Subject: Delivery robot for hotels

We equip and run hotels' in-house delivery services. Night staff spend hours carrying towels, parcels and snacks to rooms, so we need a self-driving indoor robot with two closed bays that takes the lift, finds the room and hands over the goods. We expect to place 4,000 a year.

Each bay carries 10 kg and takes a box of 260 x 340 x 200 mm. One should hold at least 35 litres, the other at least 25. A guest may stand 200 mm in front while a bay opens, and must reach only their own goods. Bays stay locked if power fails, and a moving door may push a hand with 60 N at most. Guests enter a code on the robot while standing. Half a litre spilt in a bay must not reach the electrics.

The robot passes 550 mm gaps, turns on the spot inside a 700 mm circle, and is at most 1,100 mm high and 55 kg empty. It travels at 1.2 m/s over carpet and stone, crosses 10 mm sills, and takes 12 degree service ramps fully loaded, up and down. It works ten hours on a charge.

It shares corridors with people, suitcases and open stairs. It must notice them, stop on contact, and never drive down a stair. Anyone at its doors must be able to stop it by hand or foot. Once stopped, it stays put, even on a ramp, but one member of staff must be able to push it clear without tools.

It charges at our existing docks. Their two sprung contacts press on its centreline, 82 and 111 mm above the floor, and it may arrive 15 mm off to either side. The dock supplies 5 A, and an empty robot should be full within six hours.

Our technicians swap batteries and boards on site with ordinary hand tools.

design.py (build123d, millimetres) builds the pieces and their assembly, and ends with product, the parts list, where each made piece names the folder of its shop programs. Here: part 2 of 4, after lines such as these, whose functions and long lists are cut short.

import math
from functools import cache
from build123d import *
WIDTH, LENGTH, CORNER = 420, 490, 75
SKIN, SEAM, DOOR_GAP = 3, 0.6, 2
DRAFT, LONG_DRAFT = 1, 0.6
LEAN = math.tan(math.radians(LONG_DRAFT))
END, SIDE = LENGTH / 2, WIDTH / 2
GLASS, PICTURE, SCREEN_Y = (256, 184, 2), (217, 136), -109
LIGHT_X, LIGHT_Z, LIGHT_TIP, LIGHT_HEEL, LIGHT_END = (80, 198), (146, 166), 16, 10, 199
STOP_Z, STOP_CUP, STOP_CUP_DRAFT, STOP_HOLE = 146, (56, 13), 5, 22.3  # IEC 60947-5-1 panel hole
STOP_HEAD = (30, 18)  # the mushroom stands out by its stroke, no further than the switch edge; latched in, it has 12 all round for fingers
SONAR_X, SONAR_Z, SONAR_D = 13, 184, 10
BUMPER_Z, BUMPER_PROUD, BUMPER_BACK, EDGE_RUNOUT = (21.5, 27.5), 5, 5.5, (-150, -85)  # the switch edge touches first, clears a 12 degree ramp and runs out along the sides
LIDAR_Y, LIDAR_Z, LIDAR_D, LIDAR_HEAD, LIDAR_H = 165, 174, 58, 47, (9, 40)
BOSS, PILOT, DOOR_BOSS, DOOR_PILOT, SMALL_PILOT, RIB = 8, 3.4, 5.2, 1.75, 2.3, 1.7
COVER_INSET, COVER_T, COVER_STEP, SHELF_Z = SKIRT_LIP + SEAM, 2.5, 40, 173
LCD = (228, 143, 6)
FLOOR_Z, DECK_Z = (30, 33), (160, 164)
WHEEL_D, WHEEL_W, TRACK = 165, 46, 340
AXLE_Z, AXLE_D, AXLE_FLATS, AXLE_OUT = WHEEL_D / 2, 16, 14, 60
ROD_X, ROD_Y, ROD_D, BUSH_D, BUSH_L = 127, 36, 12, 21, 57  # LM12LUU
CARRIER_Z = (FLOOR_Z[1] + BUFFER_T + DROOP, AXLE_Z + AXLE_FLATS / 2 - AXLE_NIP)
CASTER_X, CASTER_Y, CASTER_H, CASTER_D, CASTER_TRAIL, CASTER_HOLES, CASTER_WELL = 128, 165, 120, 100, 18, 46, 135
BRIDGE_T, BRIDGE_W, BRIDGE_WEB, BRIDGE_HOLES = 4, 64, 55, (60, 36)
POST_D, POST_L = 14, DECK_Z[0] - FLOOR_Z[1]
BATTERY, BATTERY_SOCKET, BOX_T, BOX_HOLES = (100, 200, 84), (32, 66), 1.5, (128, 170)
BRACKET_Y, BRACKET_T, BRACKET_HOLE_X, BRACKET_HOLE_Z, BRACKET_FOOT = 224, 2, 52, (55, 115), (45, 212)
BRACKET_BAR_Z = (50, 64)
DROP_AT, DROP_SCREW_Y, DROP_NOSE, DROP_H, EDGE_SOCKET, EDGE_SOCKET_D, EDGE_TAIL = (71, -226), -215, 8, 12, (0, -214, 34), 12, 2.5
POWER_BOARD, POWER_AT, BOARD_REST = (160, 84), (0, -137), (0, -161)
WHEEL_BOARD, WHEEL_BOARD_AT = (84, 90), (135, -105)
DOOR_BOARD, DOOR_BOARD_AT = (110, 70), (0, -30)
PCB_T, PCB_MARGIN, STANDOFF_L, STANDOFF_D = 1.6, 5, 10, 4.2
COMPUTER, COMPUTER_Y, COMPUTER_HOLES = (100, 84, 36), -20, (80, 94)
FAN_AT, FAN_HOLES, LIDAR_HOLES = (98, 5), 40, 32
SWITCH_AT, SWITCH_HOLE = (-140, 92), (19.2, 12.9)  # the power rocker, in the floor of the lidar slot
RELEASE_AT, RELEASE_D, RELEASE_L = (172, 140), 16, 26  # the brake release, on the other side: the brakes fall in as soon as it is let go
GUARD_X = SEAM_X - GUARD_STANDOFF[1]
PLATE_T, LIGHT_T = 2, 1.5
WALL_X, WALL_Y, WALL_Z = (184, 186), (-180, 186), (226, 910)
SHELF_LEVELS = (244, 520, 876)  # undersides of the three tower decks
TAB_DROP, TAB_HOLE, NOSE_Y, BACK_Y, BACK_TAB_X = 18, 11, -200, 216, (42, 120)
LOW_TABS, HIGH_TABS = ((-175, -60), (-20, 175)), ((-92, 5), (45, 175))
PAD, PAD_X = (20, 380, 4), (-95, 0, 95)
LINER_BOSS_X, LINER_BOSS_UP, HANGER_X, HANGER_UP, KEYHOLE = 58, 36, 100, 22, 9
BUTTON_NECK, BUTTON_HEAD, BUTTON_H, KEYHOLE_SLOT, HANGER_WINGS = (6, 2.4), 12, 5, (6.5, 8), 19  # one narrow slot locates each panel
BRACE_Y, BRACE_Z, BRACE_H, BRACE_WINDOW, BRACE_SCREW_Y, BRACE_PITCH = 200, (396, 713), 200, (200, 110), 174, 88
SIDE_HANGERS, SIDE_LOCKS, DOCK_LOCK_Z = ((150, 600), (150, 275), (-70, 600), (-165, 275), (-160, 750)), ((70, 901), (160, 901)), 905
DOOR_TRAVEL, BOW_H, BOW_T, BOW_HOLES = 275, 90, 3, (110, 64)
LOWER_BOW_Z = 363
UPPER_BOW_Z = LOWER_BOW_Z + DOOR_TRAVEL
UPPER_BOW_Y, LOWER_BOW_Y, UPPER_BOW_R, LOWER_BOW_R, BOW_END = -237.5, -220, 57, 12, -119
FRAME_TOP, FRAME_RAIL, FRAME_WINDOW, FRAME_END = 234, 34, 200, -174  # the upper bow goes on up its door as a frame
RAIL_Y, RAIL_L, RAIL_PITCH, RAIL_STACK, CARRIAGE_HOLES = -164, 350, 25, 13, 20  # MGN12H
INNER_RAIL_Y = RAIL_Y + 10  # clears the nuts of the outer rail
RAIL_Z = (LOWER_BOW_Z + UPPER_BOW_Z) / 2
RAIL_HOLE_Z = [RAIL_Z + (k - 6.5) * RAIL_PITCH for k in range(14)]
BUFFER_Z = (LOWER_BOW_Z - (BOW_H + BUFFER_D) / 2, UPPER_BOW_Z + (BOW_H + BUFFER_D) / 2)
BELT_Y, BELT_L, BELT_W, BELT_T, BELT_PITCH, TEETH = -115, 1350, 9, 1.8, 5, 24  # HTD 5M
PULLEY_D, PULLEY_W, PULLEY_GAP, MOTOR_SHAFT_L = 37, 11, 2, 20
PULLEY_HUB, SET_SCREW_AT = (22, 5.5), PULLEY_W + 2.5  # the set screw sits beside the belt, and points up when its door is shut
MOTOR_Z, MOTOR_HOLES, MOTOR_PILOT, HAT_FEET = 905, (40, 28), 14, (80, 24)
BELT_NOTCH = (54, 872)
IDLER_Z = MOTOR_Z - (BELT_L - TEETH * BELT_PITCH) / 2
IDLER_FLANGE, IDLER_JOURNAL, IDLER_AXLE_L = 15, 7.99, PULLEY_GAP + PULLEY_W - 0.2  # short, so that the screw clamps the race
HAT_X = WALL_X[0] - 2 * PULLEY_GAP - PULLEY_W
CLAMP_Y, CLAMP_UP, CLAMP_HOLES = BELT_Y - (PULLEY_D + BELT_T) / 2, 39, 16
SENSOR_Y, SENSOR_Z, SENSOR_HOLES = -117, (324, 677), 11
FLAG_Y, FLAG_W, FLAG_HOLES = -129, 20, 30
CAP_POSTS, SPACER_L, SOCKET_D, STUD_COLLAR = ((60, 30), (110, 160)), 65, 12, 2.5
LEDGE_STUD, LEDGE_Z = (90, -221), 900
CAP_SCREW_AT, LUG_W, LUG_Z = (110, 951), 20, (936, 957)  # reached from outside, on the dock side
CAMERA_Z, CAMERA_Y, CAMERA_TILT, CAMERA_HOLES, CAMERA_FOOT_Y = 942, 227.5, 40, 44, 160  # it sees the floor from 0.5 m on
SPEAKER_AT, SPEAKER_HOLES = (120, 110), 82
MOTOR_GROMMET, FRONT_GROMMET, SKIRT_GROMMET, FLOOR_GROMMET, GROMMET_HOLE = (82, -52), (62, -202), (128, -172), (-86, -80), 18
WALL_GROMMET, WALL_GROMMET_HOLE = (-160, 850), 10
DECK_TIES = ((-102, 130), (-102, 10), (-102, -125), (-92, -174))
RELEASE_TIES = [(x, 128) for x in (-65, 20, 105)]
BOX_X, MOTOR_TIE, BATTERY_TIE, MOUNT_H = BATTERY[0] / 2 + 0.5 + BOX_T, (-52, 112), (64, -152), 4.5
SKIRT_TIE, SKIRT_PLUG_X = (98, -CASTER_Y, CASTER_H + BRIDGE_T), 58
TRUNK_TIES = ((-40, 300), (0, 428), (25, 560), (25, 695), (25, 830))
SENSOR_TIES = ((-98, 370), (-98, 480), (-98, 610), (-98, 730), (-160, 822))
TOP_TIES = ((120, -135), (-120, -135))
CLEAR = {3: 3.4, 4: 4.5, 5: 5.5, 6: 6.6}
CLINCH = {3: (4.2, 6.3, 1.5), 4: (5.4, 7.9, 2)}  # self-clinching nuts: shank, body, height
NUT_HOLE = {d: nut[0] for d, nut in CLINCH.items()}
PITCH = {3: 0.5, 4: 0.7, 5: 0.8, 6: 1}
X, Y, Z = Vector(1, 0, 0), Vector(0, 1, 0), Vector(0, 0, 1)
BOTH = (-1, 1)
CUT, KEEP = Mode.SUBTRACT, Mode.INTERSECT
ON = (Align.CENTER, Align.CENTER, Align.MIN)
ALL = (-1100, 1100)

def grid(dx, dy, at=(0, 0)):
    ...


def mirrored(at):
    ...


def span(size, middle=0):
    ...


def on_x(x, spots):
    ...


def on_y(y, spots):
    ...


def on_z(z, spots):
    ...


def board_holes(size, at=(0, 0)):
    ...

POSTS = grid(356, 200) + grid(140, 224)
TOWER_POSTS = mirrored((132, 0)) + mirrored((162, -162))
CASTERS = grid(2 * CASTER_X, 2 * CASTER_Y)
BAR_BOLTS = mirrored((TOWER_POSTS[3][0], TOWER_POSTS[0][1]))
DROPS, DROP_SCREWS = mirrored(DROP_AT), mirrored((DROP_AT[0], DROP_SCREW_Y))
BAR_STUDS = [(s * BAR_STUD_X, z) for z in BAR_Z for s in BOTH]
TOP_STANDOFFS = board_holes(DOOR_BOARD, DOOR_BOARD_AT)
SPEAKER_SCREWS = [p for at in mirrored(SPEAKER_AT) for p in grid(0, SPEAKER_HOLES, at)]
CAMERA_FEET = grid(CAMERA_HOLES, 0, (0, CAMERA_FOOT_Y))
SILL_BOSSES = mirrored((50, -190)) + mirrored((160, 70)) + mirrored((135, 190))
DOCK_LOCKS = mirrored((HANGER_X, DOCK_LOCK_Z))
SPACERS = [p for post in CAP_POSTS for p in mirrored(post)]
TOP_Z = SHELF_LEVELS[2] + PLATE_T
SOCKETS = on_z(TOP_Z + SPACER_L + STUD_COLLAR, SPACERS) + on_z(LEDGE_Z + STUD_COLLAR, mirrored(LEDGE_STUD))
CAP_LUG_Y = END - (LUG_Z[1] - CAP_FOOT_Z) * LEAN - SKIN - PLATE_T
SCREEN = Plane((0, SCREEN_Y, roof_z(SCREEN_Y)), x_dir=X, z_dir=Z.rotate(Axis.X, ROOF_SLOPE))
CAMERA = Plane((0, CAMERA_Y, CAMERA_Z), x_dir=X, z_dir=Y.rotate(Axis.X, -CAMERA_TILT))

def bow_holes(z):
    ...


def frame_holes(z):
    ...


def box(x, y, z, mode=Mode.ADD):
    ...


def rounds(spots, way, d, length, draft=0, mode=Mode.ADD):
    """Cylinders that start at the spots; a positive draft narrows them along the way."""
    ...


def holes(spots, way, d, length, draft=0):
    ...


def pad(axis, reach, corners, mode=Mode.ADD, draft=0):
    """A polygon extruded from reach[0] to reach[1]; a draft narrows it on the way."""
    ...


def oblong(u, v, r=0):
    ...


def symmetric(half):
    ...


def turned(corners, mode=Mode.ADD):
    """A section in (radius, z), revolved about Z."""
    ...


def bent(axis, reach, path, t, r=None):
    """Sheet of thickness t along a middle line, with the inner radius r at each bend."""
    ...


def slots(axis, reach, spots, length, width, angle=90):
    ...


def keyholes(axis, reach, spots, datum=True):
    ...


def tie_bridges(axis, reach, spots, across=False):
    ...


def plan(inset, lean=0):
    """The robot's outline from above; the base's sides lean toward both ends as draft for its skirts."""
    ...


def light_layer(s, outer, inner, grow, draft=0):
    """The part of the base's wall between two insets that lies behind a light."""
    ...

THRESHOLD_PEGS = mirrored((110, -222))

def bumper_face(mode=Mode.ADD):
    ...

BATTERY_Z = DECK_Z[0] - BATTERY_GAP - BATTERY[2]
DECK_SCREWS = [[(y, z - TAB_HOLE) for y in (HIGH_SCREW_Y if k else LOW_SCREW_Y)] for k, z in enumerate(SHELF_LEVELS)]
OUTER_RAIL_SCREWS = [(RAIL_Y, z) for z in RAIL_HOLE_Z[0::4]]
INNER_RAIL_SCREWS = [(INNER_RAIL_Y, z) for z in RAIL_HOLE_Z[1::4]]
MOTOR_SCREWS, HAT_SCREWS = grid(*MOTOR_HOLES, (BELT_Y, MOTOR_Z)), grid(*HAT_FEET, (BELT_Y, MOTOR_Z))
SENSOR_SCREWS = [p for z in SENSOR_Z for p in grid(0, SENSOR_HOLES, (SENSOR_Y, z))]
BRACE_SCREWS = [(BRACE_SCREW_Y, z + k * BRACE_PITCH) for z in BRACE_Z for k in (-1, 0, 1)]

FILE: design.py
def wall(s):
    reach, middle, lobe = (s * WALL_X[0], s * WALL_X[1]), s * sum(WALL_X) / 2, MOTOR_Z + 21

    def pierce(spots, d):
        holes(on_x(reach[0], spots), X * s, d, PLATE_T)

    with BuildPart() as plate:
        bent("z", WALL_Z, [(middle, WALL_Y[0]), (middle, WALL_Y[1]), (middle + s * 15, WALL_Y[1])], PLATE_T)
        pad("x", reach, [(WALL_Y[0], WALL_Z[1]), (BELT_Y - 42, lobe, 6), (BELT_Y + 46, lobe, 6), (BELT_Y + 62, WALL_Z[1])])
        for y, z in (((30, 130), (262, 425)), ((-50, 0), (545, 835)), ((50, 130), (545, 835))):
            pad("x", reach, oblong(y, z, 12), CUT)
        pierce([p for level in DECK_SCREWS for p in level] + BRACE_SCREWS, CLEAR[4])
        pierce(SIDE_LOCKS, CLEAR[5])
        pierce(OUTER_RAIL_SCREWS + INNER_RAIL_SCREWS + SENSOR_SCREWS, NUT_HOLE[3])
        pierce([(RAIL_Y, z) for z in BUFFER_Z], CLEAR[4])
        keyholes("x", reach, SIDE_HANGERS)
        slots("x", reach, [(BELT_Y, IDLER_Z)], 14, CLEAR[5])  # belt tension
        tie_bridges("x", reach, TRUNK_TIES + SENSOR_TIES)
        if s < 0:
            pierce(MOTOR_SCREWS, CLEAR[3])
            pierce([(BELT_Y, MOTOR_Z)], MOTOR_PILOT + 0.5)
        else:
            pierce(HAT_SCREWS, CLEAR[3])
            pad("x", reach, oblong(span(BELT_NOTCH[0], BELT_Y), (BELT_NOTCH[1], 1000), 10), CUT)  # the belt goes over its pulley here
            pierce([WALL_GROMMET], WALL_GROMMET_HOLE)
    return plate.part


def make_left_wall():
    return wall(-1)


def make_right_wall():
    return wall(1)


def tower_deck(k):
    """The features that the three decks share: the plate, tabs down to the walls and tabs up at the back."""
    z = SHELF_LEVELS[k]
    reach, middle, edge, back = (z, z + PLATE_T), z + PLATE_T / 2, WALL_X[0] - 2 * PLATE_T, BACK_Y - PLATE_T
    (y0, y1), (y2, y3) = tabs = HIGH_TABS if k else LOW_TABS
    nose = [(160, NOSE_Y, 6), (160, y0, 4)] if k else [(140, -234, 10), (edge, -196, 10)]
    pad("z", reach, symmetric(nose + [(edge, y0), (edge, y1), (158, y1, 16), (158, y2, 16), (edge, y2), (edge, y3 + 8), (edge - 31, back, 10)]))
    for s in BOTH:
        x = s * (WALL_X[0] - PLATE_T / 2)
        for tab in tabs:
            bent("y", tab, [(s * (edge - 10), middle), (x, middle), (x, z - TAB_DROP)], PLATE_T)
        holes(on_x(s * WALL_X[0], DECK_SCREWS[k]), -X * s, NUT_HOLE[4], PLATE_T)
        y = BACK_Y + PLATE_T / 2
        bent("x", [s * v for v in BACK_TAB_X], [(back - 10, middle), (y, middle), (y, z + (38 if k == 2 else 45))], PLATE_T)
    if k < 2:
        holes(on_y(BACK_Y, mirrored((LINER_BOSS_X, z + LINER_BOSS_UP))), Y, CLEAR[4], PLATE_T)
        keyholes("y", (BACK_Y, BACK_Y + PLATE_T), mirrored((HANGER_X, z + HANGER_UP)), datum=k == 1)


def make_low_deck():
    z = SHELF_LEVELS[0]
    with BuildPart() as deck:
        tower_deck(0)
        holes(on_z(z, TOWER_POSTS + BAR_BOLTS), Z, CLEAR[6], PLATE_T)
        holes(on_z(z, SILL_BOSSES + THRESHOLD_PEGS), Z, CLEAR[4], PLATE_T)
        holes(on_z(z, SPEAKER_SCREWS), Z, NUT_HOLE[3], PLATE_T)
    return deck.part


def make_middle_deck():
    with BuildPart() as deck:
        tower_deck(1)
        for x, y in grid(PAD_X[2], 180, (0, 5)):
            pad("z", ALL, oblong(span(55, x), span(140, y), 12), CUT)
    return deck.part


def make_top_deck():
    z = SHELF_LEVELS[2]
    with BuildPart() as deck:
        tower_deck(2)
        y, low, high = NOSE_Y - 1.5 * PLATE_T, z + PLATE_T / 2, LEDGE_Z - PLATE_T / 2
        bent("x", span(220), [(y + 10, low), (y, low), (y, high), (LEDGE_STUD[1] - 9, high)], PLATE_T)
        tab, lug = BACK_Y + PLATE_T / 2, CAP_LUG_Y + PLATE_T / 2
        for x, _ in mirrored(CAP_SCREW_AT):
            bent("x", span(LUG_W, x), [(tab, DOCK_LOCK_Z), (tab, LUG_Z[0]), (lug, LUG_Z[0]), (lug, LUG_Z[1])], PLATE_T)
        holes(on_y(CAP_LUG_Y, mirrored(CAP_SCREW_AT)), Y, NUT_HOLE[3], PLATE_T)
        holes(on_z(LEDGE_Z, mirrored(LEDGE_STUD)), -Z, NUT_HOLE[4], PLATE_T)
        holes(on_z(z, SPACERS), Z, CLEAR[4], PLATE_T)
        holes(on_y(BACK_Y, DOCK_LOCKS), Y, CLEAR[5], PLATE_T)
        holes(on_z(z, TOP_STANDOFFS), Z, STANDOFF_D, PLATE_T)
        holes(on_z(z, CAMERA_FEET), Z, NUT_HOLE[3], PLATE_T)
        pad("z", (z, TOP_Z), oblong(span(150), (-175, -95), 12), CUT)
        tie_bridges("z", (z, TOP_Z), TOP_TIES)
    return deck.part


def make_liner_pad():
    with BuildPart() as strip:
        pad("z", (0, PAD[2]), oblong(span(PAD[0]), span(PAD[1]), 3))
    return strip.part


def make_back_brace():
    """A shear panel between the walls, behind each liner."""
    x, y = WALL_X[0] - PLATE_T / 2, BRACE_Y + PLATE_T / 2
    with BuildPart() as brace:
        bent("z", span(BRACE_H), symmetric([(-x, BRACE_SCREW_Y - 10), (-x, y)]), PLATE_T)
        pad("y", (BRACE_Y, BRACE_Y + PLATE_T), oblong(*map(span, BRACE_WINDOW), 25), CUT)
        for s in BOTH:
            holes([(s * WALL_X[0], BRACE_SCREW_Y, k * BRACE_PITCH) for k in (-1, 0, 1)], -X * s, NUT_HOLE[4], PLATE_T)
    return brace.part


def bow(front, leg, r, rail_y, belt_side, framed=False):
    """The strap that carries a door on its two carriages; leg is the inner face of its legs. The belt lifts one leg only, so both work in torsion."""
    x, y = leg + BOW_T / 2, front + BOW_T / 2
    with BuildPart() as strap:
        bent("z", (-BOW_H / 2, FRAME_TOP if framed else BOW_H / 2), symmetric([(-x, BOW_END), (-x, y)]), BOW_T, r)
        if framed:
            pad("x", ALL, oblong((FRAME_END, 0), (BOW_H / 2, 1000), 3), CUT)
            pad("y", ALL, oblong(span(FRAME_WINDOW), (BOW_H / 2, FRAME_TOP - FRAME_RAIL), 15), CUT)
            holes(on_y(front, frame_holes(0)), Y, 2.8, BOW_T)
        holes(on_y(front, bow_holes(0)), Y, 2.8, BOW_T)
        for s in BOTH:
            holes(on_x(s * leg, grid(CARRIAGE_HOLES, CARRIAGE_HOLES, (rail_y, 0))), X * s, CLEAR[3], BOW_T)
        holes(on_x(belt_side * leg, grid(CLAMP_HOLES, 0, (CLAMP_Y, CLAMP_UP))), X * belt_side, CLEAR[3], BOW_T)
        holes(on_x(-belt_side * leg, grid(0, FLAG_HOLES, (FLAG_Y, 0))), -X * belt_side, CLEAR[3], BOW_T)
    return strap.part


def make_upper_bow():
    return bow(UPPER_BOW_Y, WALL_X[1] + RAIL_STACK, UPPER_BOW_R, RAIL_Y, -1, framed=True)


def make_lower_bow():
    return bow(LOWER_BOW_Y, WALL_X[0] - RAIL_STACK - BOW_T, LOWER_BOW_R, INNER_RAIL_Y, 1)


def make_sensor_flag():
    """The end sensors' steel target, on a bow's leg: it passes them at 1.5, and they are sure to switch within 4."""
    with BuildPart() as flag:
        pad("z", (0, LIGHT_T), oblong(span(FLAG_W), span(BOW_H), 2))
        holes(on_z(0, grid(0, FLAG_HOLES)), Z, NUT_HOLE[3], LIGHT_T)
    return flag.part


def make_motor_bracket():
    foot, face = WALL_X[0] - LIGHT_T / 2, HAT_X - LIGHT_T / 2
    with BuildPart() as hat:
        bent("z", span(40), [(x, y) for y, x in symmetric([(-47, foot), (-30, foot), (-30, face)])], LIGHT_T)
        holes(on_x(HAT_X, grid(*MOTOR_HOLES)), -X, CLEAR[3], LIGHT_T)
        holes([(HAT_X, 0, 0)], -X, MOTOR_PILOT + 0.5, LIGHT_T)
        holes(on_x(WALL_X[0], grid(*HAT_FEET)), -X, NUT_HOLE[3], LIGHT_T)
    return hat.part


def make_camera_bracket():
    tip = CAMERA.origin - CAMERA.z_dir * (LIGHT_T / 2) - CAMERA.y_dir * 8
    z = TOP_Z + LIGHT_T / 2
    heel = tip.Y - (tip.Z - z) * math.tan(math.radians(CAMERA_TILT))
    with BuildPart() as bracket:
        bent("x", span(60), [(CAMERA_FOOT_Y - 9, z), (heel, z), (tip.Y, tip.Z)], LIGHT_T)
        holes(on_z(TOP_Z, CAMERA_FEET), Z, CLEAR[3], LIGHT_T)
        holes([CAMERA.from_local_coords(p) for p in grid(CAMERA_HOLES, 0)], -CAMERA.z_dir, CLEAR[3], LIGHT_T)
    return bracket.part


def make_idler_axle():
    r = IDLER_JOURNAL / 2
    with BuildPart() as axle:
        turned([(2.5, 0), (IDLER_FLANGE / 2, 0), (IDLER_FLANGE / 2, PULLEY_GAP), (r, PULLEY_GAP), (r, IDLER_AXLE_L - 0.3), (r - 0.3, IDLER_AXLE_L), (2.5, IDLER_AXLE_L)])
    return axle.part


CLAMP_H, CLAMP_T, CLAMP_L = 10.3, 2, 30


def make_belt_clamp():
    """Stands on a bow's leg (z = 0), which closes the slot; the belt runs along Y between a plain and a toothed jaw."""
    with BuildPart() as clamp:
        pad("z", (CLAMP_H, CLAMP_H + CLAMP_T), oblong(span(24), span(CLAMP_L), 3))
        for s, gap in ((-1, 0), (1, 2)):
            x = s * (BELT_T / 2 + gap - 0.02)
            pad("z", (CLAMP_H, 0), oblong((x, x + s * 2), span(CLAMP_L - 2)), draft=LONG_DRAFT)
        for k in range(-2, 3):
            pad("z", (CLAMP_H, 0), oblong((BELT_T / 2 - 0.02, 3.5), span(1.9, k * BELT_PITCH)), draft=LONG_DRAFT)
        rounds(on_z(0, grid(CLAMP_HOLES, 0)), Z, 7, CLAMP_H, -LONG_DRAFT)
        pad("z", (CLAMP_H, 0), oblong((-5.5, -2), span(2)), draft=LONG_DRAFT)
        holes(on_z(0, grid(CLAMP_HOLES, 0)), Z, SMALL_PILOT, CLAMP_H, LONG_DRAFT)
    return clamp.part


def board(size):
    with BuildPart() as pcb:
        with BuildSketch():
            RectangleRounded(*size, 3)
            with Locations(*board_holes(size)):
                Circle(1.6, mode=CUT)
        extrude(amount=PCB_T)
    return pcb.part


def make_power_board():
    return board(POWER_BOARD)


def make_wheel_board():
    return board(WHEEL_BOARD)


def make_door_board():
    return board(DOOR_BOARD)


# ======== Bought units


def stator_teeth(mode):
    with BuildSketch() as teeth:
        with PolarLocations(44, 27):
            Rectangle(19, 6.5)
    extrude(teeth.sketch, 11, both=True, mode=mode)


def hub_stator():
    """Axis along Z, the wheel's middle at z = 0, the hollow axle toward -Z."""
    with BuildPart() as stator:
        turned([(4.5, -AXLE_OUT), (AXLE_D / 2, -AXLE_OUT), (AXLE_D / 2, -28), (8.5, -28), (8.5, -13), (10.5, -13), (10.5, -11), (36, -11),
                (36, 11), (33, 11), (33, -8), (10.5, -8), (10.5, 9), (8.5, 9), (8.5, 19), (0, 19), (0, -4), (4.5, -4)])
        stator_teeth(Mode.ADD)
        for s in BOTH:
            box(span(20), (s * AXLE_FLATS / 2, s * 10), (-AXLE_OUT, -28), CUT)
    return stator.part


def hub_winding():
    with BuildPart() as winding:
        turned(oblong((36, 51), span(30), 3))
        stator_teeth(CUT)
    return winding.part


def hub_magnets():
    with BuildPart() as magnets:
        turned(oblong((54.2, 58), span(22)))
        with PolarLocations(55, 30):
            Box(4, 1.2, 22, mode=CUT)
    return magnets.part


def hub_shell():
    with BuildPart() as shell:
        turned([(58, -18), (64, -18), (64, 23, 2), (0, 23), (0, 20), (15, 20), (15, 19), (17.5, 19), (17.5, 9), (22, 9), (22, 19), (58, 19)])
    return shell.part


def hub_cover():
    with BuildPart() as cover:
        turned([(10, -25), (24, -25), (26, -23), (64, -23, 2), (64, -18), (22, -18), (22, -13), (17.5, -13), (17.5, -23), (10, -23)])
    return cover.part


def tyre():
    with BuildPart() as tread:
        turned([(64, -WHEEL_W / 2), (WHEEL_D / 2, -WHEEL_W / 2, 8), (WHEEL_D / 2, WHEEL_W / 2, 8), (64, WHEEL_W / 2)])
        for z in (-7, 7):
            turned(oblong((WHEEL_D / 2 - 2, WHEEL_D), span(2.5, z)), CUT)
    return tread.part


def bush():
    with BuildPart() as sleeve:
        turned(oblong((ROD_D / 2 + 0.02, BUSH_D / 2 - 0.01), (0, BUSH_L)))
        chamfer(sleeve.edges().filter_by(GeomType.CIRCLE), 0.4)
    return sleeve.part


def caster_plate():
    """The plate and fork of a caster share an origin on the floor, under the swivel."""
    with BuildPart() as plate:
        pad("z", (CASTER_H - 2.5, CASTER_H), oblong(span(60), span(60), 6))
        rounds([(0, 0, CASTER_H - 8)], Z, 42, 6)
        holes(on_z(CASTER_H, grid(CASTER_HOLES, CASTER_HOLES)), -Z, CLEAR[5], 3)
    return plate.part


def caster_fork():
    top, axle = CASTER_H - 8.05, CASTER_D / 2
    with BuildPart() as fork:
        pad("x", span(30), [(-14, top - 1), (-10, top - 22), (CASTER_TRAIL - 5, axle - 9, 5), (CASTER_TRAIL + 10, axle - 9, 7), (14, top - 1)])
        box(span(25), ALL, ALL, CUT)
        rounds([(0, 0, top)], -Z, 44, 7)
        rounds([(-18, CASTER_TRAIL, axle)], X, 8, 36)
    return fork.part


def caster_wheel():
    with BuildPart() as wheel:
        turned([(4.03, -12.3), (9, -12.3), (9, -11), (CASTER_D / 2, -11, 5), (CASTER_D / 2, 11, 5), (9, 11), (9, 12.3), (4.03, 12.3)])
    return wheel.part


def battery():
    with BuildPart() as pack:
        Box(*BATTERY, align=ON)
        fillet(pack.edges(), 4)
        box(span(22, BATTERY_SOCKET[0]), (-BATTERY[1] / 2 - 2, 0), span(13, BATTERY_SOCKET[1]))
        bent("z", (38, 58), [(x, -BATTERY[1] / 2 - out) for x, out in ((-42, -1), (-42, 22), (14, 22), (14, -1))], 1.5, 10)  # pull strap
    return pack.part


def computer():
    w, d, h = COMPUTER
    with BuildPart() as case:
        pad("z", (0, h), oblong(span(w), span(d), 4))
        box(span(w - 8), span(d + 20), (0, 2))
        for x in range(-42, 15, 7):
            box(span(4, x), ALL, (h - 5, h), CUT)
        rounds([(x, 30, h) for x in (24, 42)], Z, 9, 32, 1)  # Wi-Fi and 4G aerials
        holes(on_z(0, grid(*COMPUTER_HOLES)), Z, CLEAR[3], 2)
    return case.part


def fan():
    with BuildPart() as frame:
        pad("z", (0, 10), oblong(span(50), span(50), 4))
        holes([(0, 0, 0)], Z, 47, 10)
        rounds([(0, 0, 0)], Z, 24, 9)
        with Locations((0, 0, 4.5)), PolarLocations(17.5, 7):
            Box(12.6, 10, 1, rotation=(35, 0, 0))
        holes(on_z(0, grid(FAN_HOLES, FAN_HOLES)), Z, CLEAR[3], 10)
    return frame.part


def lidar():
    foot, top = LIDAR_H
    with BuildPart() as scanner:
        turned([(0, 0), (LIDAR_D / 2, 0), (LIDAR_D / 2, foot, 2), (LIDAR_HEAD / 2, foot), (LIDAR_HEAD / 2, top, 3), (0, top)])
        box(span(10), (0, 8), (-5.5, 0))  # socket
        holes(on_z(0, grid(LIDAR_HOLES, LIDAR_HOLES)), Z, 3, 7)
    return scanner.part


def drop_sensor():
    """Stands on z = 0 and looks down through the floor plate; socket on top.
    The drives stop when it reads over 60, or over 100 while its end is tilted up by more than 3 degrees, on a sill or at a ramp's crest."""
    tab = DROP_SCREW_Y - DROP_AT[1]
    with BuildPart() as sensor:
        pad("z", (0, DROP_H), oblong(span(12), span(14), 1.5))
        pad("z", (0, 2), oblong(span(12), (0, tab + 5), 1.5))
        rounds([(0, 0, 0)], -Z, DROP_NOSE, 3)
        holes([(0, tab, 0)], Z, CLEAR[3], 2)
    return sensor.part


def bumper_edge():
    low = BUMPER_Z[0]
    with BuildPart() as edge:
        pad("z", BUMPER_Z, plan(-BUMPER_PROUD, LEAN))
        fillet(edge.edges().filter_by(Plane.XY), 2.5)
        pad("z", BUMPER_Z, symmetric([(SIDE + BUMPER_PROUD, -LENGTH), (SIDE + BUMPER_PROUD, EDGE_RUNOUT[0]), (SIDE - BUMPER_BACK, EDGE_RUNOUT[1])]), KEEP)
        bumper_face(CUT)
        box(span(10), (-END, EDGE_SOCKET[1]), (low, low + EDGE_TAIL))  # tail and socket
        rounds([EDGE_SOCKET], -Z, EDGE_SOCKET_D, EDGE_SOCKET[2] - low)
    return edge.part


def depth_camera():
    with BuildPart() as camera:
        pad("z", (0, 11), oblong(span(60), span(17), 3))
        holes([(x, 0, 11) for x in (-20, 0, 20)], -Z, 8, 1)
        holes(on_z(0, grid(CAMERA_HOLES, 0)), Z, 3, 6)
    return camera.part


HUMP = ((-80, 80), (-45, 25), (-26, -8))  # the screen's computer, with its sockets on the +Y face


def screen():
    with BuildPart() as panel:
        pad("z", (-GLASS[2], 0), oblong(span(GLASS[0]), span(GLASS[1]), 5))
        box(span(LCD[0]), span(LCD[1] - 3), (-GLASS[2] - LCD[2], -GLASS[2]))
        box(*HUMP)
        box(span(PICTURE[0] + 2.4), span(PICTURE[1] + 2.4), (-GLASS[2], 0), CUT)
    return panel.part


def display():
    with BuildPart() as face:
        box(span(PICTURE[0]), span(PICTURE[1]), (-GLASS[2], 0))
    return face.part


def speaker():
    with BuildPart() as case:
        pad("z", (0, 18), oblong(span(70), span(32), 4))
        pad("z", (0, 2), oblong(span(SPEAKER_HOLES + 10), span(12), 4))
        slots("z", (16, 18), [(0, 0)], 44, 22, 0)
        holes(on_z(0, grid(SPEAKER_HOLES, 0)), Z, CLEAR[3], 2)
    return case.part


def stop_button():
    """Panel face at z = 0, mushroom toward +Z."""
    d, top = STOP_HEAD
    with BuildPart() as button:
        turned([(0, -14), (11, -14), (11, 0), (14.5, 0), (14.5, 4), (9, 4), (9, 9), (d / 2, 9), (d / 2, top - 2, 3), (0, top)])
    return button.part


def stop_contacts():
    with BuildPart() as block:
        rounds([(0, 0, -SKIN)], -Z, 30, 13)
        box(span(30), span(24), (-40, -SKIN - 13))
        holes([(0, 0, -SKIN)], -Z, 22, 12)
    return block.part


def sonar():
    """Transducer faces at z = 0, looking along +Z."""
    with BuildPart() as module:
        rounds(on_z(0, mirrored((SONAR_X, 0))), -Z, SONAR_D, SKIN)
        box(span(44), span(14, 1), (-SKIN - 8, -SKIN))
    return module.part


def light_strip(s):
    return light_layer(s, SKIN + 1.2, SKIN + 3.2, -4)


def rocker():
    with BuildPart() as switch:
        box(span(21), span(15), (0, 2))
        box(span(19), span(12.7), (-11, 0))
        pad("y", span(10), [(-8.3, 2), (8.3, 2), (8.3, 5), (-8.3, 2.2)])
        for s in BOTH:
            box(span(0.8, s * 3.5), span(4.8), (-17, -11))
    return switch.part


def push_button():
    """Panel face at z = 0. The button lies below its collar, so that only a fingertip presses it."""
    r, body = RELEASE_D / 2, 6 - RELEASE_L
    with BuildPart() as switch:
        turned([(0, body), (r, body), (r, 0), (r + 2, 0), (r + 2, 5, 1), (r, 5), (r, 2), (r - 0.5, 2), (r - 0.5, 4, 1), (0, 4)])
        for s in BOTH:
            box(span(0.8, s * 3.5), span(4.8), (-RELEASE_L, body))
            pad("y", span(4), [(s * (r - 1), -COVER_T - 8), (s * (r + 0.7), -COVER_T), (s * (r - 1), -COVER_T)])  # sprung catch
    return switch.part


def grommet(hole, panel):
    """Sits in a panel from z = 0 to its thickness."""
    r = hole / 2
    with BuildPart() as eye:
        turned([(r - 2, -2), (r - 0.2, -2), (r + 1, -0.5), (r + 1, 0), (r, 0), (r, panel), (r + 2.5, panel), (r + 2.5, panel + 2), (r - 2, panel + 2, 1)])
    return eye.part


def board_rest():
    with BuildPart() as rest:
        rounds([(0, 0, 0)], Z, 14, LIGHT_T)
        rounds([(0, 0, 0)], Z, 5, DECK_Z[0] + STANDOFF_L - DECK_Z[1])
    return rest.part


def tie_mount():
    with BuildPart() as mount:
        pad("z", (0, 1.5), oblong(span(19), span(19), 2))
        box(span(6), span(9), (1.5, MOUNT_H))
        box(span(6), span(5), (1.5, 3), CUT)
    return mount.part


def rail():
    """MGN12, on z = 0 and along Y."""
    spots = [(0, z - RAIL_Z) for z in RAIL_HOLE_Z]
    with BuildPart() as bar:
        pad("y", span(RAIL_L), symmetric([(6, 0), (6, 4.5), (5, 5.5), (6, 6.5), (6, 8)]))
        holes(on_z(0, spots), Z, 3.5, 8)
        holes(on_z(3.5, spots), Z, 6, 8)
    return bar.part


def carriage():
    with BuildPart() as block:
        box(span(27), span(45.4), (3, RAIL_STACK))
        pad("y", ALL, symmetric([(6.04, 0), (6.04, 4.5), (5.06, 5.5), (6.04, 6.5), (6.04, 8.3)]), CUT)
        holes(on_z(RAIL_STACK, grid(CARRIAGE_HOLES, CARRIAGE_HOLES)), -Z, 3, 4.5)
    return block.part

def gearmotor():
    """5840 worm gearmotor: mounting face at z = 0, shaft along +Z, motor and encoder toward +X. Plus on pin 1 turns it anticlockwise, seen on the shaft's end."""
    with BuildPart() as motor:
        pad("z", (-34, 0), oblong((-25, 33), span(40), 4))
        rounds([(33, 0, -17)], X, 31, 57)
        rounds([(90, 0, -17)], X, 28, 12)
        rounds([(0, 0, 0)], Z, MOTOR_PILOT, LIGHT_T)
        holes([(0, 0, LIGHT_T)], -Z, 8.06, 21.6)
        holes(on_z(0, grid(*MOTOR_HOLES)), -Z, 3, 8)
    return motor.part


def gearmotor_shaft():
    with BuildPart() as shaft:
        rounds([(0, 0, -20)], Z, 8, 20 + MOTOR_SHAFT_L)
        chamfer(shaft.edges().sort_by(Axis.Z)[-1], 0.5)
        box(span(10), (3, 5), (2.5, MOTOR_SHAFT_L), CUT)
    return shaft.part


def toothed_wheel():
    rounds([(0, 0, 0)], Z, PULLEY_D, PULLEY_W)
    with PolarLocations(PULLEY_D / 2 - 0.6, TEETH):
        Cylinder(1.55, PULLEY_W, align=ON, mode=CUT)
    rounds([(0, 0, 0), (0, 0, PULLEY_W - 0.7)], Z, 42, 0.7)


def pulley():
    with BuildPart() as wheel:
        toothed_wheel()
        rounds([(0, 0, PULLEY_W)], Z, *PULLEY_HUB)
        holes([(0, 0, 0)], Z, 8.02, PULLEY_W + PULLEY_HUB[1])
        holes([(0, 0, SET_SCREW_AT)], Y, 4, PULLEY_HUB[0] / 2)
    return wheel.part


def idler():
    with BuildPart() as wheel:
        toothed_wheel()
        holes([(0, 0, 0)], Z, 11.06, PULLEY_W)
        holes([(0, 0, 0), (0, 0, PULLEY_W - 1)], Z, 19, 1)
    return wheel.part


def idler_race():
    with BuildPart() as race:
        turned([(4.4, 0), (5.5, 0), (5.5, PULLEY_W), (4, PULLEY_W), (4, 0.4)])
    return race.part


def belt():  # its back only, without the teeth
    with BuildPart() as loop:
        with BuildSketch():
            SlotCenterToCenter(MOTOR_Z - IDLER_Z, PULLEY_D + 2 * BELT_T, rotation=90)
            SlotCenterToCenter(MOTOR_Z - IDLER_Z, PULLEY_D + 0.04, rotation=90, mode=CUT)
        extrude(amount=BELT_W)
    return loop.part


def end_sensor():
    """Screw holes on x = 0, sensing end toward -X, lead toward +X."""
    with BuildPart() as sensor:
        pad("z", (0, 10), oblong((-24, 6), span(18), 1.5))
        box((-5, 6), ALL, (6, 10), CUT)
        holes(on_z(0, grid(0, SENSOR_HOLES)), Z, CLEAR[3], 6)
    return sensor.part


def hexagon(flats, length, thread):
    with BuildPart() as nut:
        with BuildSketch():
            RegularPolygon(flats / 2, 6, major_radius=False)
            Circle(thread / 2, mode=CUT)
        extrude(amount=length)
    return nut.part


@cache
def screw(name):
    """A standard screw by its name: the face that bears at z = 0, the shank toward -Z."""
    kind, size = name.split()
    d, length = (float(v) for v in size.lstrip("M").split("x"))
    r = d / 2
    head = {"ISO7380": [(0.95 * d, 0), (0.95 * d, 0.1 * d), (0.8 * d, 0.3 * d), (0.4 * d, 0.55 * d), (0, 0.55 * d)],
            "ISO4762": [(0.75 * d + 0.5, 0), (0.75 * d + 0.5, d), (0, d)],
            "TAPPING": [(0.95 * d, 0), (0.95 * d, 0.48 * d), (0.62 * d, 0.83 * d), (0, 0.83 * d)],
            "ISO4026": [(0, 0)]}[kind]
    tip = [(0.1 * d, -length), (r, 0.8 * d - length)] if kind == "TAPPING" else [(0.38 * d, -length), (r, 0.12 * d - length)]
    with BuildPart() as fastener:
        turned([(0, -length), *tip, (r, 0), *head])
        with BuildSketch(Plane.XY.offset(head[-1][1])):
            RegularPolygon(0.3 * d, 6, major_radius=False)
        extrude(amount=-0.35 * d, mode=CUT)
    return fastener.part


def clinch_nut(d):
    shank, body, height = CLINCH[d]
    with BuildPart() as nut:
        turned([(d / 2, -0.9), (shank / 2, -0.9), (shank / 2, 0), (body / 2, 0), (body / 2, height), (d / 2, height)])
    return nut.part


def lock_nut(d):
    flats, steel, height = {3: (5.5, 2.4, 4), 5: (8, 4.7, 6.2), 6: (10, 5.2, 7)}[d]
    with BuildPart() as nut:
        add(hexagon(flats, steel, d))
        turned([(d / 2, steel), (0.47 * flats, steel), (0.4 * flats, height), (d / 2, height)])
    return nut.part


def keyhole_button():
    """Its cone draws a warped panel in as the panel drops."""
    (d, length), r = BUTTON_NECK, BUTTON_HEAD / 2
    with BuildPart() as button:
        turned([(2.15, 0), (d / 2, 0), (d / 2, length), (d / 2 + 1, length), (r, BUTTON_H - 0.8), (r, BUTTON_H), (2.15, BUTTON_H)])
    return button.part


def ball_stud():
    """The stud and its socket share an origin at the tip of the cap's boss."""
    with BuildPart() as pin:
        turned([(0, -8.5), (2, -8.5), (2, -2.5), (5, -2.5), (5, -1), (2.5, -1), (2.5, 1.8), (3.6, 2.6), (3.6, 8, 3), (0, 8)])
    return pin.part


def stud_socket():
    r = SOCKET_D / 2
    with BuildPart() as cup:
        turned([(3.6, -1), (r + 1.3, -1), (r + 1.3, 0), (r, 0), (r, 10), (3.7, 10), (3.7, 2.6), (2.9, 2), (2.9, 0.5)])
    return cup.part


def stud():
    with BuildPart() as pin:
        Cylinder(1.5, 16, align=ON)
    return pin.part


# ======== Places


def facing(way, spots):
    """Places whose Z points along the way. Along X, their X points to +Y; otherwise to +X."""
    return [Plane(p, x_dir=Y if abs(way.X) > 0.5 else X, z_dir=way).location for p in spots]


def on_walls(faces, spots, off=0):
    """Places on faces of the frame walls, standing off by so much. Left and right alternate."""
    return [facing(X * s, [(x + s * off, y, z)])[0] for y, z in spots for x, s in faces]


def at_ends(way, spots):
    """Places on the door side and, turned round, on the dock side. The two alternate."""
    return [turn * p for p in facing(way, spots) for turn in ENDS]


OUTSIDES, INSIDES = [(s * WALL_X[1], s) for s in BOTH], [(s * WALL_X[0], -s) for s in BOTH]
BELT_FACES, SENSOR_FACES = [OUTSIDES[0], INSIDES[1]], [INSIDES[0], OUTSIDES[1]]
GUARD_FACES = [(s * GUARD_X, s) for s in BOTH]
FLAGS = facing(-X, [(x + RAIL_STACK, FLAG_Y, z) for (x, _), z in zip(SENSOR_FACES[::-1], (UPPER_BOW_Z, LOWER_BOW_Z))])
ENDS = [Rot(0, 0, 0), Rot(0, 0, 180)]
HUBS = [Plane((s * TRACK / 2, 0, AXLE_Z), x_dir=Y * s, z_dir=X * s).location for s in BOTH]
CARRIERS = [Pos(s * ROD_X, 0, CARRIER_Z[1]) for s in BOTH]
SWIVELS = facing(Z, on_z(0, CASTERS))
CASTER_AXLES = [(x, y + CASTER_TRAIL, CASTER_D / 2) for x, y in CASTERS]
CARRIAGES = on_walls(OUTSIDES, [(RAIL_Y, UPPER_BOW_Z)]) + on_walls(INSIDES, [(INNER_RAIL_Y, LOWER_BOW_Z)])
MOTORS = on_walls([(-WALL_X[0], -1), (HAT_X - LIGHT_T, 1)], [(BELT_Y, MOTOR_Z)])
SHAFTS = [MOTORS[0] * Rot(0, 0, 180), MOTORS[1]]
PULLEYS = [at * Pos(0, 0, sheet + PULLEY_GAP) for at, sheet in zip(SHAFTS, (PLATE_T, LIGHT_T))]
IDLERS = on_walls(BELT_FACES, [(BELT_Y, IDLER_Z)], PULLEY_GAP)
DOOR_STOPS, CLIPS = [(RAIL_Y, z) for z in BUFFER_Z], facing(Z, SOCKETS)
STOP = facing(-Y, [(0, STOP_CUP[1] - END, STOP_Z)])
TIE_MOUNTS = on_walls([(s * BOX_X, s) for s in BOTH], [MOTOR_TIE]) + facing(-Z, on_z(DECK_Z[0], [BATTERY_TIE])) + [at * Rot(0, 0, 90) for at in at_ends(Z, [SKIRT_TIE])]
BOARD_Z, DOOR_BOARD_Z = DECK_Z[0] + STANDOFF_L, SHELF_LEVELS[2] + STANDOFF_L
# A charging lead's ring is clamped between two nuts, so that no plastic lies in the contact's stack.
RING_STUDS, WASHER_T, RING_T = BAR_STUDS[::2], 0.5, 0.8
RING_Y = END - SKIN - WASHER_T - 2.4

# Machine screws that have no nylon-insert nut are bought with a locking patch (DIN 267-28).
SCREWS = {
    "Caster screw": "ISO7380 M5x14", "Bridge screw": "ISO7380 M6x16", "Post foot screw": "ISO7380 M6x12",
    "Post head screw": "ISO7380 M6x12", "Rod foot screw": "ISO7380 M5x12", "Rod head screw": "ISO7380 M5x12",
    "Caster post screw": "ISO7380 M5x12", "Axle screw": "ISO4762 M5x16", "Tower foot screw": "ISO7380 M6x12",
    "Cross bar screw": "ISO7380 M6x20", "Neck screw": "TAPPING 4.2x16", "Shelf screw": "ISO7380 M3x14",
    "Gate screw": "ISO7380 M4x6", "Stop pin screw": "ISO7380 M4x10", "Tower screw": "ISO7380 M6x20",
    "Box screw": "ISO7380 M4x6", "Lidar screw": "ISO4762 M3x20", "Computer screw": "ISO7380 M3x6",
    "Fan screw": "ISO4762 M3x14", "Base board screw": "ISO7380 M3x6", "Door board screw": "ISO7380 M3x6",
    "Skirt screw": "TAPPING 4.2x13", "Foot screw": "ISO7380 M4x8", "Bumper screw": "ISO7380 M4x8",
    "Sill screw": "TAPPING 4.2x13", "Low deck screw": "ISO7380 M4x6", "Middle deck screw": "ISO7380 M4x6",
    "Top deck screw": "ISO7380 M4x6", "Rail screw": "ISO4762 M3x8", "Carriage screw": "ISO7380 M3x6",
    "Clamp screw": "TAPPING 2.9x9.5", "Upper door screw": "TAPPING 2.2x8", "Lower door screw": "TAPPING 2.2x9.5",
    "Motor screw": "ISO7380 M3x8", "Bracket screw": "ISO7380 M3x6", "Pulley screw": "ISO4026 M4x8",
    "Tension screw": "ISO7380 M5x8", "Idler screw": "ISO7380 M5x6", "Sensor screw": "ISO7380 M3x10",
    "Liner screw": "TAPPING 4.2x13", "Side hanger": "TAPPING 4.2x16", "Side lock screw": "TAPPING 4.2x13",
    "Dock hanger": "TAPPING 4.2x16", "Dock lock screw": "TAPPING 4.2x13", "Spacer screw": "ISO7380 M4x10",
    "Cap screw": "ISO7380 M3x8", "Speaker screw": "ISO7380 M3x6", "Camera foot screw": "ISO7380 M3x6",
    "Camera screw": "ISO7380 M3x6", "Brace screw": "ISO7380 M4x6", "Drop sensor screw": "ISO7380 M3x6",
    "Guard screw": "ISO7380 M4x8", "Seam screw": "ISO7380 M4x8", "Flag screw": "ISO7380 M3x6",
}
COUNT = {}


def copies(name, piece, places=(Location(),)):
    COUNT[name] = len(places)
    return [at * piece for at in places]


def screws(name, places):
    return copies(name, screw(SCREWS[name]), places)


def every(*names):
    return [f"{name}-{k + 1}" for name in names for k in range(COUNT[name])]


def half(n, *names):
    """The copies on the left or door side (1), or on the right or dock side (2)."""
    return [copy for name in names for copy in every(name)[n - 1::2]]


def made(name, material, finish):
    return {name: {"folder": name.lower().replace(" ", "_"), "material": material, "finish": finish}}


def unit(name, material, finish, grams, **more):
    return {"bought": name, "material": material, "finish": finish, "grams": grams, **more}


def tapped(d, spots, z0, z1):
    return [{"male": False, "d": d, "pitch": PITCH[d], "from": [x, y, z0], "to": [x, y, z1]} for x, y in spots]


def put(names, way=None, travel=30, **more):
    return {"put": [names] if isinstance(names, str) else names, **({"from": list(way), "travel": travel} if way is not None else {}), **more}


def group(name, *steps):
    return {"group": name, "steps": list(steps)}


# ======== Wiring
# Rails:
#   VB     25.2 V, 20 A   battery, behind fuse F1; charged at 5 A from the bars through two diodes and F3 (7.5 A)
#   VSW    25.2 V, 3 A    F2 and the power switch; feeds the converters, the wheel boards' logic and the stop loop; with 1 Ah left, kept for RELEASE, the drives ramp down and the power board then cuts these off
#   VDRV   25.2 V, 20 A   relay K1, precharged and clamped; it drops 1 s after the stop button's first contact opens; feeds the wheel boards through F5 and F6 (10 A)
#   VDOOR  25.2 V, 3 A    from VDRV through F4, so the stop button cuts the doors too, once they have backed off
#   RELEASE 25.2 V, 0.6 A F2 and the hold-to-run release button; lifts both brakes only while it is held, so that a stopped or dead robot can be drawn clear
#   +12V   3 A on the power board: computer (with lidar and camera at 5 V), lights, fan; 3 A on the door board: screen, and end sensors behind 0.2 A
# Loads:
#   hub motors, 14 A and 18 A peak (11.4 A rms a lead, 8.4 A from the rail), with Halls, encoders and 0.3 A brakes: wheel boards J3 and J4, by the Left and Right motor leads
#   door motors, limited to 0.57 A upward and 0.3 A downward, with encoders: door board J2 and J3; end sensors: door board J4 and J5
#     M1 is plus on the way up. The motors face opposite ways, so it reaches pin 1 of the upper door's motor and pin 2 of the lower door's
#   stop button, sonar, door-side lights: power board J3, by the Door skirt's plug; bars and dock-side lights: J2, by the Dock skirt's plug
#   power and release switches: J2; fan: J10; bumper edges and drop sensors: J11; the stop button's second contact goes on to both wheel boards
#   lidar, depth camera and screen: the computer, by the Lidar lead and the Data trunk; speakers: the computer's amplifier

CAN = [("CANH", "AWG26 yellow", 0.05), ("CANL", "AWG26 green", 0.05)]


def socket(board_copy, ref, **more):
    return {"board": board_copy, "ref": ref, **more}


def end(copy, by, at, out, row=X, **more):
    return {"on": copy, "by": by, "at": list(at), "out": list(out), "row": list(row), **more}


def tie(copy, at, along):
    return {"tie": copy, "at": list(at), "along": list(along)}


def tape(copy, at, along):
    return {"by": "tape", "on": copy, "at": list(at), "along": list(along)}


def fork(at, along):
    return {"at": list(at), "along": list(along)}


def pair(plus, size, amps, minus="GND"):
    return [(plus, f"{size} red", amps), (minus, f"{size} black", amps)]


def leads(a, b, wires, first=1):
    """Wires pin for pin; at end a they start at that pin."""
    return [[net, f"{a}.{first + k}", f"{b}.{k + 1}", size, amps] for k, (net, size, amps) in enumerate(wires)]


def signals(*nets):
    return [(net, f"AWG26 {colour}", 0.01) for net, colour in zip(nets, ("white", "blue", "green", "yellow", "brown"))]


def harness(name, after, ends, holds, runs, wires=(), **more):
    return {"name": name, "after": after, "ends": ends, "holds": holds, "runs": runs, "wires": list(wires), **more}


def covered(cover, *via):
    return {"via": [list(v) if isinstance(v, tuple) else v for v in via], "cover": cover}


def screen_socket(by, x):
    return end("Screen-1", by, SCREEN.from_local_coords((x, HUMP[1][1], sum(HUMP[2]) / 2)), SCREEN.y_dir)


def light_lead(s, n):
    side = "Right" if (s > 0) == (n == 1) else "Left"
    way = Y if n == 1 else -Y
    return end(f"{side} light-{n}", "lead", Vector(s * 104, 0, sum(LIGHT_Z) / 2 - 2) - way * (END - SKIN - 3.2), way)


def trunk_ties(s, off):
    return {f"t{k}": tie("Left wall-1" if s < 0 else "Right wall-1", (s * (WALL_X[0] - off), y, z), Z) for k, (y, z) in enumerate(TRUNK_TIES, 1)}


def base_harnesses():
    power, boards_in, under, over = "Power board-1", "Fan screw-1", DECK_Z[0], DECK_Z[1]
    lid = over + COMPUTER[2]
    yield harness("Battery", boards_in, {"pack": end("Battery-1", "XT60", (BATTERY_SOCKET[0], -BATTERY[1] / 2 - 2, BATTERY_Z + BATTERY_SOCKET[1]), -Y, after="Gate screw-1"), "pwr": socket(power, "J1")},
                  {"t": tie("Tie mount-3", (*BATTERY_TIE, under - MOUNT_H - 4.6), Y)},
                  [["pack", 62, "t", 150, [64, -182, 142], [62, -202, 162], [62, -202, 190], [55, -186, 211], "pwr"]],
                  leads("pack", "pwr", pair("BAT", "AWG12 silicone", 19)[::-1]))
    for n, s, side in ((1, -1, "Left"), (2, 1, "Right")):
        wheel, axle_end = f"Wheel board-{n}", (s * (TRACK / 2 - AXLE_OUT), 0, AXLE_Z)
        gx, gy = s * MOTOR_GROMMET[0], MOTOR_GROMMET[1]
        yield harness(f"{side} wheel power", boards_in, {"pwr": socket(power, f"J{3 + n}", keyed="by its gender"), "drv": socket(wheel, "J1")}, {},
                      [["pwr", 85, [s * 102, -143, 210], "drv"]], leads("pwr", "drv", pair(f"V{side[0]}>VDRV", "AWG16 silicone", 8.4)[::-1]))
        yield harness(f"{side} wheel CAN", boards_in, {"pwr": socket(power, f"J{5 + n}"), "drv": socket(wheel, "J2")}, {},
                      [covered("twisted", "pwr", 90, [s * 102, -128, 202], "drv")], leads("pwr", "drv", pair("VSW", "AWG24", 0.1) + CAN + signals("STOP2") + [("RELEASE", "AWG24 orange", 0.3)]))
        phases = [(net, f"AWG16 silicone {colour}", 11.4) for net, colour in zip("WVU", ("blue", "green", "yellow"))]
        feedback = pair("+3V3", "AWG26", 0.05) + signals("HALL_U", "HALL_V", "HALL_W", "ENC_A", "ENC_B") + pair("BRAKE", "AWG26", 0.3, "BRAKE_LOW")
        yield harness(f"{side} motor", boards_in,
                      {"hub": end(f"Hub stator-{n}", "lead", axle_end, -X * s, Y, pitch=0.6), "uvw": socket(wheel, "J3"), "enc": socket(wheel, "J4")},
                      {"t": tie(f"Tie mount-{n}", (s * (BOX_X + MOUNT_H + 3.9), *MOTOR_TIE), Z), "y": fork((s * 98, -34, 203), X * s)},
                      [covered("braid", "hub", 135, [s * 80, 0, 78], [s * 66, -26, 66], [s * 62, -52, 82], "t", 110, [gx, gy, under - 6], [gx, gy, over + 6], "y"),
                       ["y", 70, [s * 130, -26, 190], "uvw"], ["y", 105, [s * 128, -55, 206], "enc"]],
                      leads("hub", "uvw", phases) + leads("hub", "enc", feedback, 4))
    yield harness("Computer", boards_in, {"pwr": socket(power, "J8"), "pc": end("Computer-1", "JST XH 4", (30, -52, lid), Z)}, {},
                  [covered("twisted", "pwr", 95, [27, -95, 208], [29, -68, 222], "pc")], leads("pwr", "pc", pair("+12V", "AWG22", 1.4) + CAN))
    yield harness("Fan", boards_in, {"pwr": socket(power, "J10"), "fan": end("Fan-1", "lead", (FAN_AT[0] - 25, -5, over + 7), -X, Y)},
                  {"t": tape("Deck-1", (62, -50, over + 1.5), Y)}, [["pwr", 70, [59, -88, 190], "t", 60, "fan"]], leads("pwr", "fan", pair("+12V", "AWG24", 0.1)))
    yield harness("Lidar", boards_in, {"pc": end("Computer-1", "JST GH 4", (-COMPUTER[0] / 2, 10, over + 12), -X, Y),
                                       "lidar": end("Lidar-1", "JST GH 4", (0, LIDAR_Y, LIDAR_Z - 3), -Y, after="Lidar-1")},
                  {"t": tape("Deck-1", (-68, 45, over + 2), Y)},
                  [covered("sleeve", "pc", 50, "t", 260, *on_z(over + 2, [(-60, 72), (-10, 64), (48, 78), (30, 112), (0, 135)]), "lidar")],  # slack to draw the lidar out
                  leads("pc", "lidar", pair("+5V", "AWG26", 0.4) + signals("TX>RX", "RX>TX")))


def skirt_harnesses():
    """Each skirt is wired on the bench. Its tail reaches the base's plug with the skirt 150 off."""
    power, boards_in, under = "Power board-1", "Fan screw-1", DECK_Z[0]
    lights, charge = pair("+12V", "AWG24", 0.1, "LIGHTS"), pair("CHG", "AWG18", 5)
    stop, sonar = pair("VSW", "AWG24", 0.05, "STOP") + pair("STOP2", "AWG24", 0.01), pair("+3V3", "AWG26", 0.02) + signals("TRIG", "ECHO")
    plug_z, skin = SKIRT_TIE[2] + MOUNT_H + 3, END - SKIN

    def inline(s, by, out, mate, **more):
        return {"by": by, "at": [-s * SKIRT_PLUG_X, s * CASTER_Y, plug_z], "out": [s * out, 0, 0], "row": [0, 1, 0], "mates": mate, **more}

    def on_bridge(n, s):
        return tie(f"Tie mount-{n + 3}", (-s * SKIRT_TIE[0], s * CASTER_Y, plug_z), X)

    def on_bracket(n, s):
        return tie(f"Skirt bracket-{n}", (0, s * (BRACKET_Y - 1), BRACKET_BAR_Z[1] + 3), X)

    yield harness("Door end", boards_in, {"pwr": socket(power, "J3"), "skirt": inline(-1, "Micro-Fit 2x6", -1, "Door skirt.base", fitted_in_place=True)}, {"t": on_bridge(1, -1)},
                  [covered("braid", "pwr", 185, [72, -162, 208], [112, -170, 204], [*SKIRT_GROMMET, under + 6], [*SKIRT_GROMMET, under - 20], "t"), ["t", 33, "skirt"]],
                  leads("pwr", "skirt", stop + 2 * lights + sonar))
    yield harness("Door skirt", "Skirt screw-1",
                  {"base": inline(-1, "Micro-Fit 2x6", 1, "Door end.skirt", after="@door skirt"), "stop": end("Stop contacts-1", "ferrule", (0, STOP_CUP[1] + 28 - END, STOP_Z - 12), -Z, pitch=6),
                   "sonar": end("Sonar-1", "JST PH 4", (0, 8 - skin, SONAR_Z), Y), "left": light_lead(-1, 1), "right": light_lead(1, 1)},
                  {"t": on_bracket(1, -1), "y": tape("Door skirt-1", (32, 3 - skin, 96), Z), "tl": tape("Door skirt-1", (-70, 1.5 - skin, 104), X)},
                  [covered("braid", "base", 230, [20, -150, 100], [-25, -145, 80], [-44, -190, 70], [-25, -220, 68], "t"), ["t", 55, "y"], ["y", 70, [20, -220, 108], "stop"],
                   ["y", 140, [31, -228, 165], [18, -210, 184], "sonar"], ["y", 125, [65, -228, 138], [92, -216, 150], "right"], ["y", 115, [5, -238, 112], "tl", 85, [-98, -220, 135], "left"]],
                  leads("base", "stop", stop) + leads("base", "left", lights, 5) + leads("base", "right", lights, 7) + leads("base", "sonar", sonar, 9))
    switches = {name: end(f"{name.capitalize()} switch-1", "spade 4.8", (*at, SHELF_Z - tabs), -Z, pitch=7)
                for name, at, tabs in (("power", SWITCH_AT, 17), ("release", RELEASE_AT, RELEASE_L))}
    yield harness("Dock end", boards_in, {"pwr": socket(power, "J2"), "skirt": inline(1, "Micro-Fit 2x3", -1, "Dock skirt.base"), **switches},
                  {**{f"t{k}": tie("Deck-1", (*at, under - 3.5), Y) for k, at in enumerate(DECK_TIES, 1)}, "t": on_bridge(2, 1),
                   **{f"r{k}": tie("Deck-1", (*at, under - 1.6), X) for k, at in enumerate(RELEASE_TIES, 1)}},
                  [covered("braid", "pwr", 150, [-57, -186, 207], [-62, -202, 185], [-62, -202, 160], [-74, -198, 140], "t4", 52, "t3", 140, "t2", 125, "t1"),
                   ["t1", 90, [-112, 160, 155], [-124, CASTER_Y, 143], "t", 33, "skirt"], ["t2", 115, [-125, 70, 124], "power"],
                   ["t2", 145, [-94, 100, 154], [-84, 126, 156], "r1", 88, "r2", 88, "r3", 110, [150, 128, 120], "release"]],
                  leads("pwr", "skirt", charge + 2 * lights) + leads("pwr", "power", pair("SW_IN", "AWG22", 2, "VSW"), 7) + leads("pwr", "release", pair("SW_IN", "AWG22", 0.6, "RELEASE"), 9))
    rings = {name: end(f"Bar stud-{k}", "ring M3", (x, RING_Y, z), way, -Y) for name, k, (x, z), way in zip(("plus", "minus"), (1, 3), RING_STUDS, (Z, X))}
    yield harness("Dock skirt", "Skirt screw-2",
                  {"base": inline(1, "Micro-Fit 2x3", 1, "Dock end.skirt", after="@dock skirt"), **rings, "left": light_lead(-1, 2), "right": light_lead(1, 2)},
                  {"t": on_bracket(2, 1), "y": tape("Dock skirt-1", (-36, skin - 3, 100), Z), "tr": tape("Dock skirt-1", (70, skin - 1.5, 126), X)},
                  [covered("braid", "base", 230, [-20, 150, 100], [25, 145, 80], [44, 190, 70], [25, 220, 68], "t"), ["t", 60, "y"],
                   ["y", 60, [-27, 237, 133], "plus"], ["y", 115, [-18, 226, 124], [12, 234, 104], "minus"], ["y", 115, [-62, 226, 130], [-92, 216, 148], "left"],
                   ["y", 130, [-15, 232, 128], [30, 239, 128], "tr", 70, [96, 220, 140], "right"]],
                  leads("base", "plus", charge[:1]) + leads("base", "minus", charge[1:], 2) + leads("base", "left", lights, 3) + leads("base", "right", lights, 5))


def floor_harness():
    ends, runs, wires, z = {"pwr": socket("Power board-1", "J11")}, [], [], FLOOR_Z[1] + 2.5
    holds = {"t": tape("Floor plate-1", (-56, FLOOR_GROMMET[1], z), X), "m": tape("Floor plate-1", (-10, 40, z), Y),
             "p": tie("Chassis post-5", (POSTS[4][0] - POST_D / 2 - 3.3, POSTS[4][1], 105), Z)}
    for n, s in ((1, -1), (2, 1)):
        turn, first = ENDS[n - 1], 8 * n - 7
        holds[f"b{n}"] = tape(f"Caster bridge-{n}", (0, s * CASTER_Y, z + BRIDGE_T), Y)
        ends[f"edge{n}"] = end(f"Bumper edge-{n}", "JST GH 2", (turn * Pos(EDGE_SOCKET)).position, Z)
        runs.append([f"b{n}", 58, f"edge{n}"])
        wires += leads("pwr", f"edge{n}", pair(f"EDGE{n}", "AWG26", 0.01), first)
        for k, at in enumerate(DROPS):
            name, top = f"drop{n + 2 * k}", (turn * Pos(*at, FLOOR_Z[1] + DROP_H)).position
            ends[name] = end(f"Drop sensor-{n + 2 * k}", "JST GH 3", top, Z, keyed="by its length")
            runs.append([f"b{n}", 116, [top.X * 0.45, s * 206, 48], [top.X * 0.85, s * 212, 60], name])
            wires += leads("pwr", name, pair("+3V3", "AWG26", 0.02) + signals(name.upper()), first + 2 + 3 * k)
    down = covered("braid", "pwr", 150, [-68, -98, 204], [*FLOOR_GROMMET, DECK_Z[1] + 8], [*FLOOR_GROMMET, DECK_Z[0] - 8], "p", 95, "t")
    return harness("Floor sensors", "Fan screw-1", ends, holds, [down, ["t", 118, "b1"], ["t", 148, "m", 133, "b2"], *runs], wires)
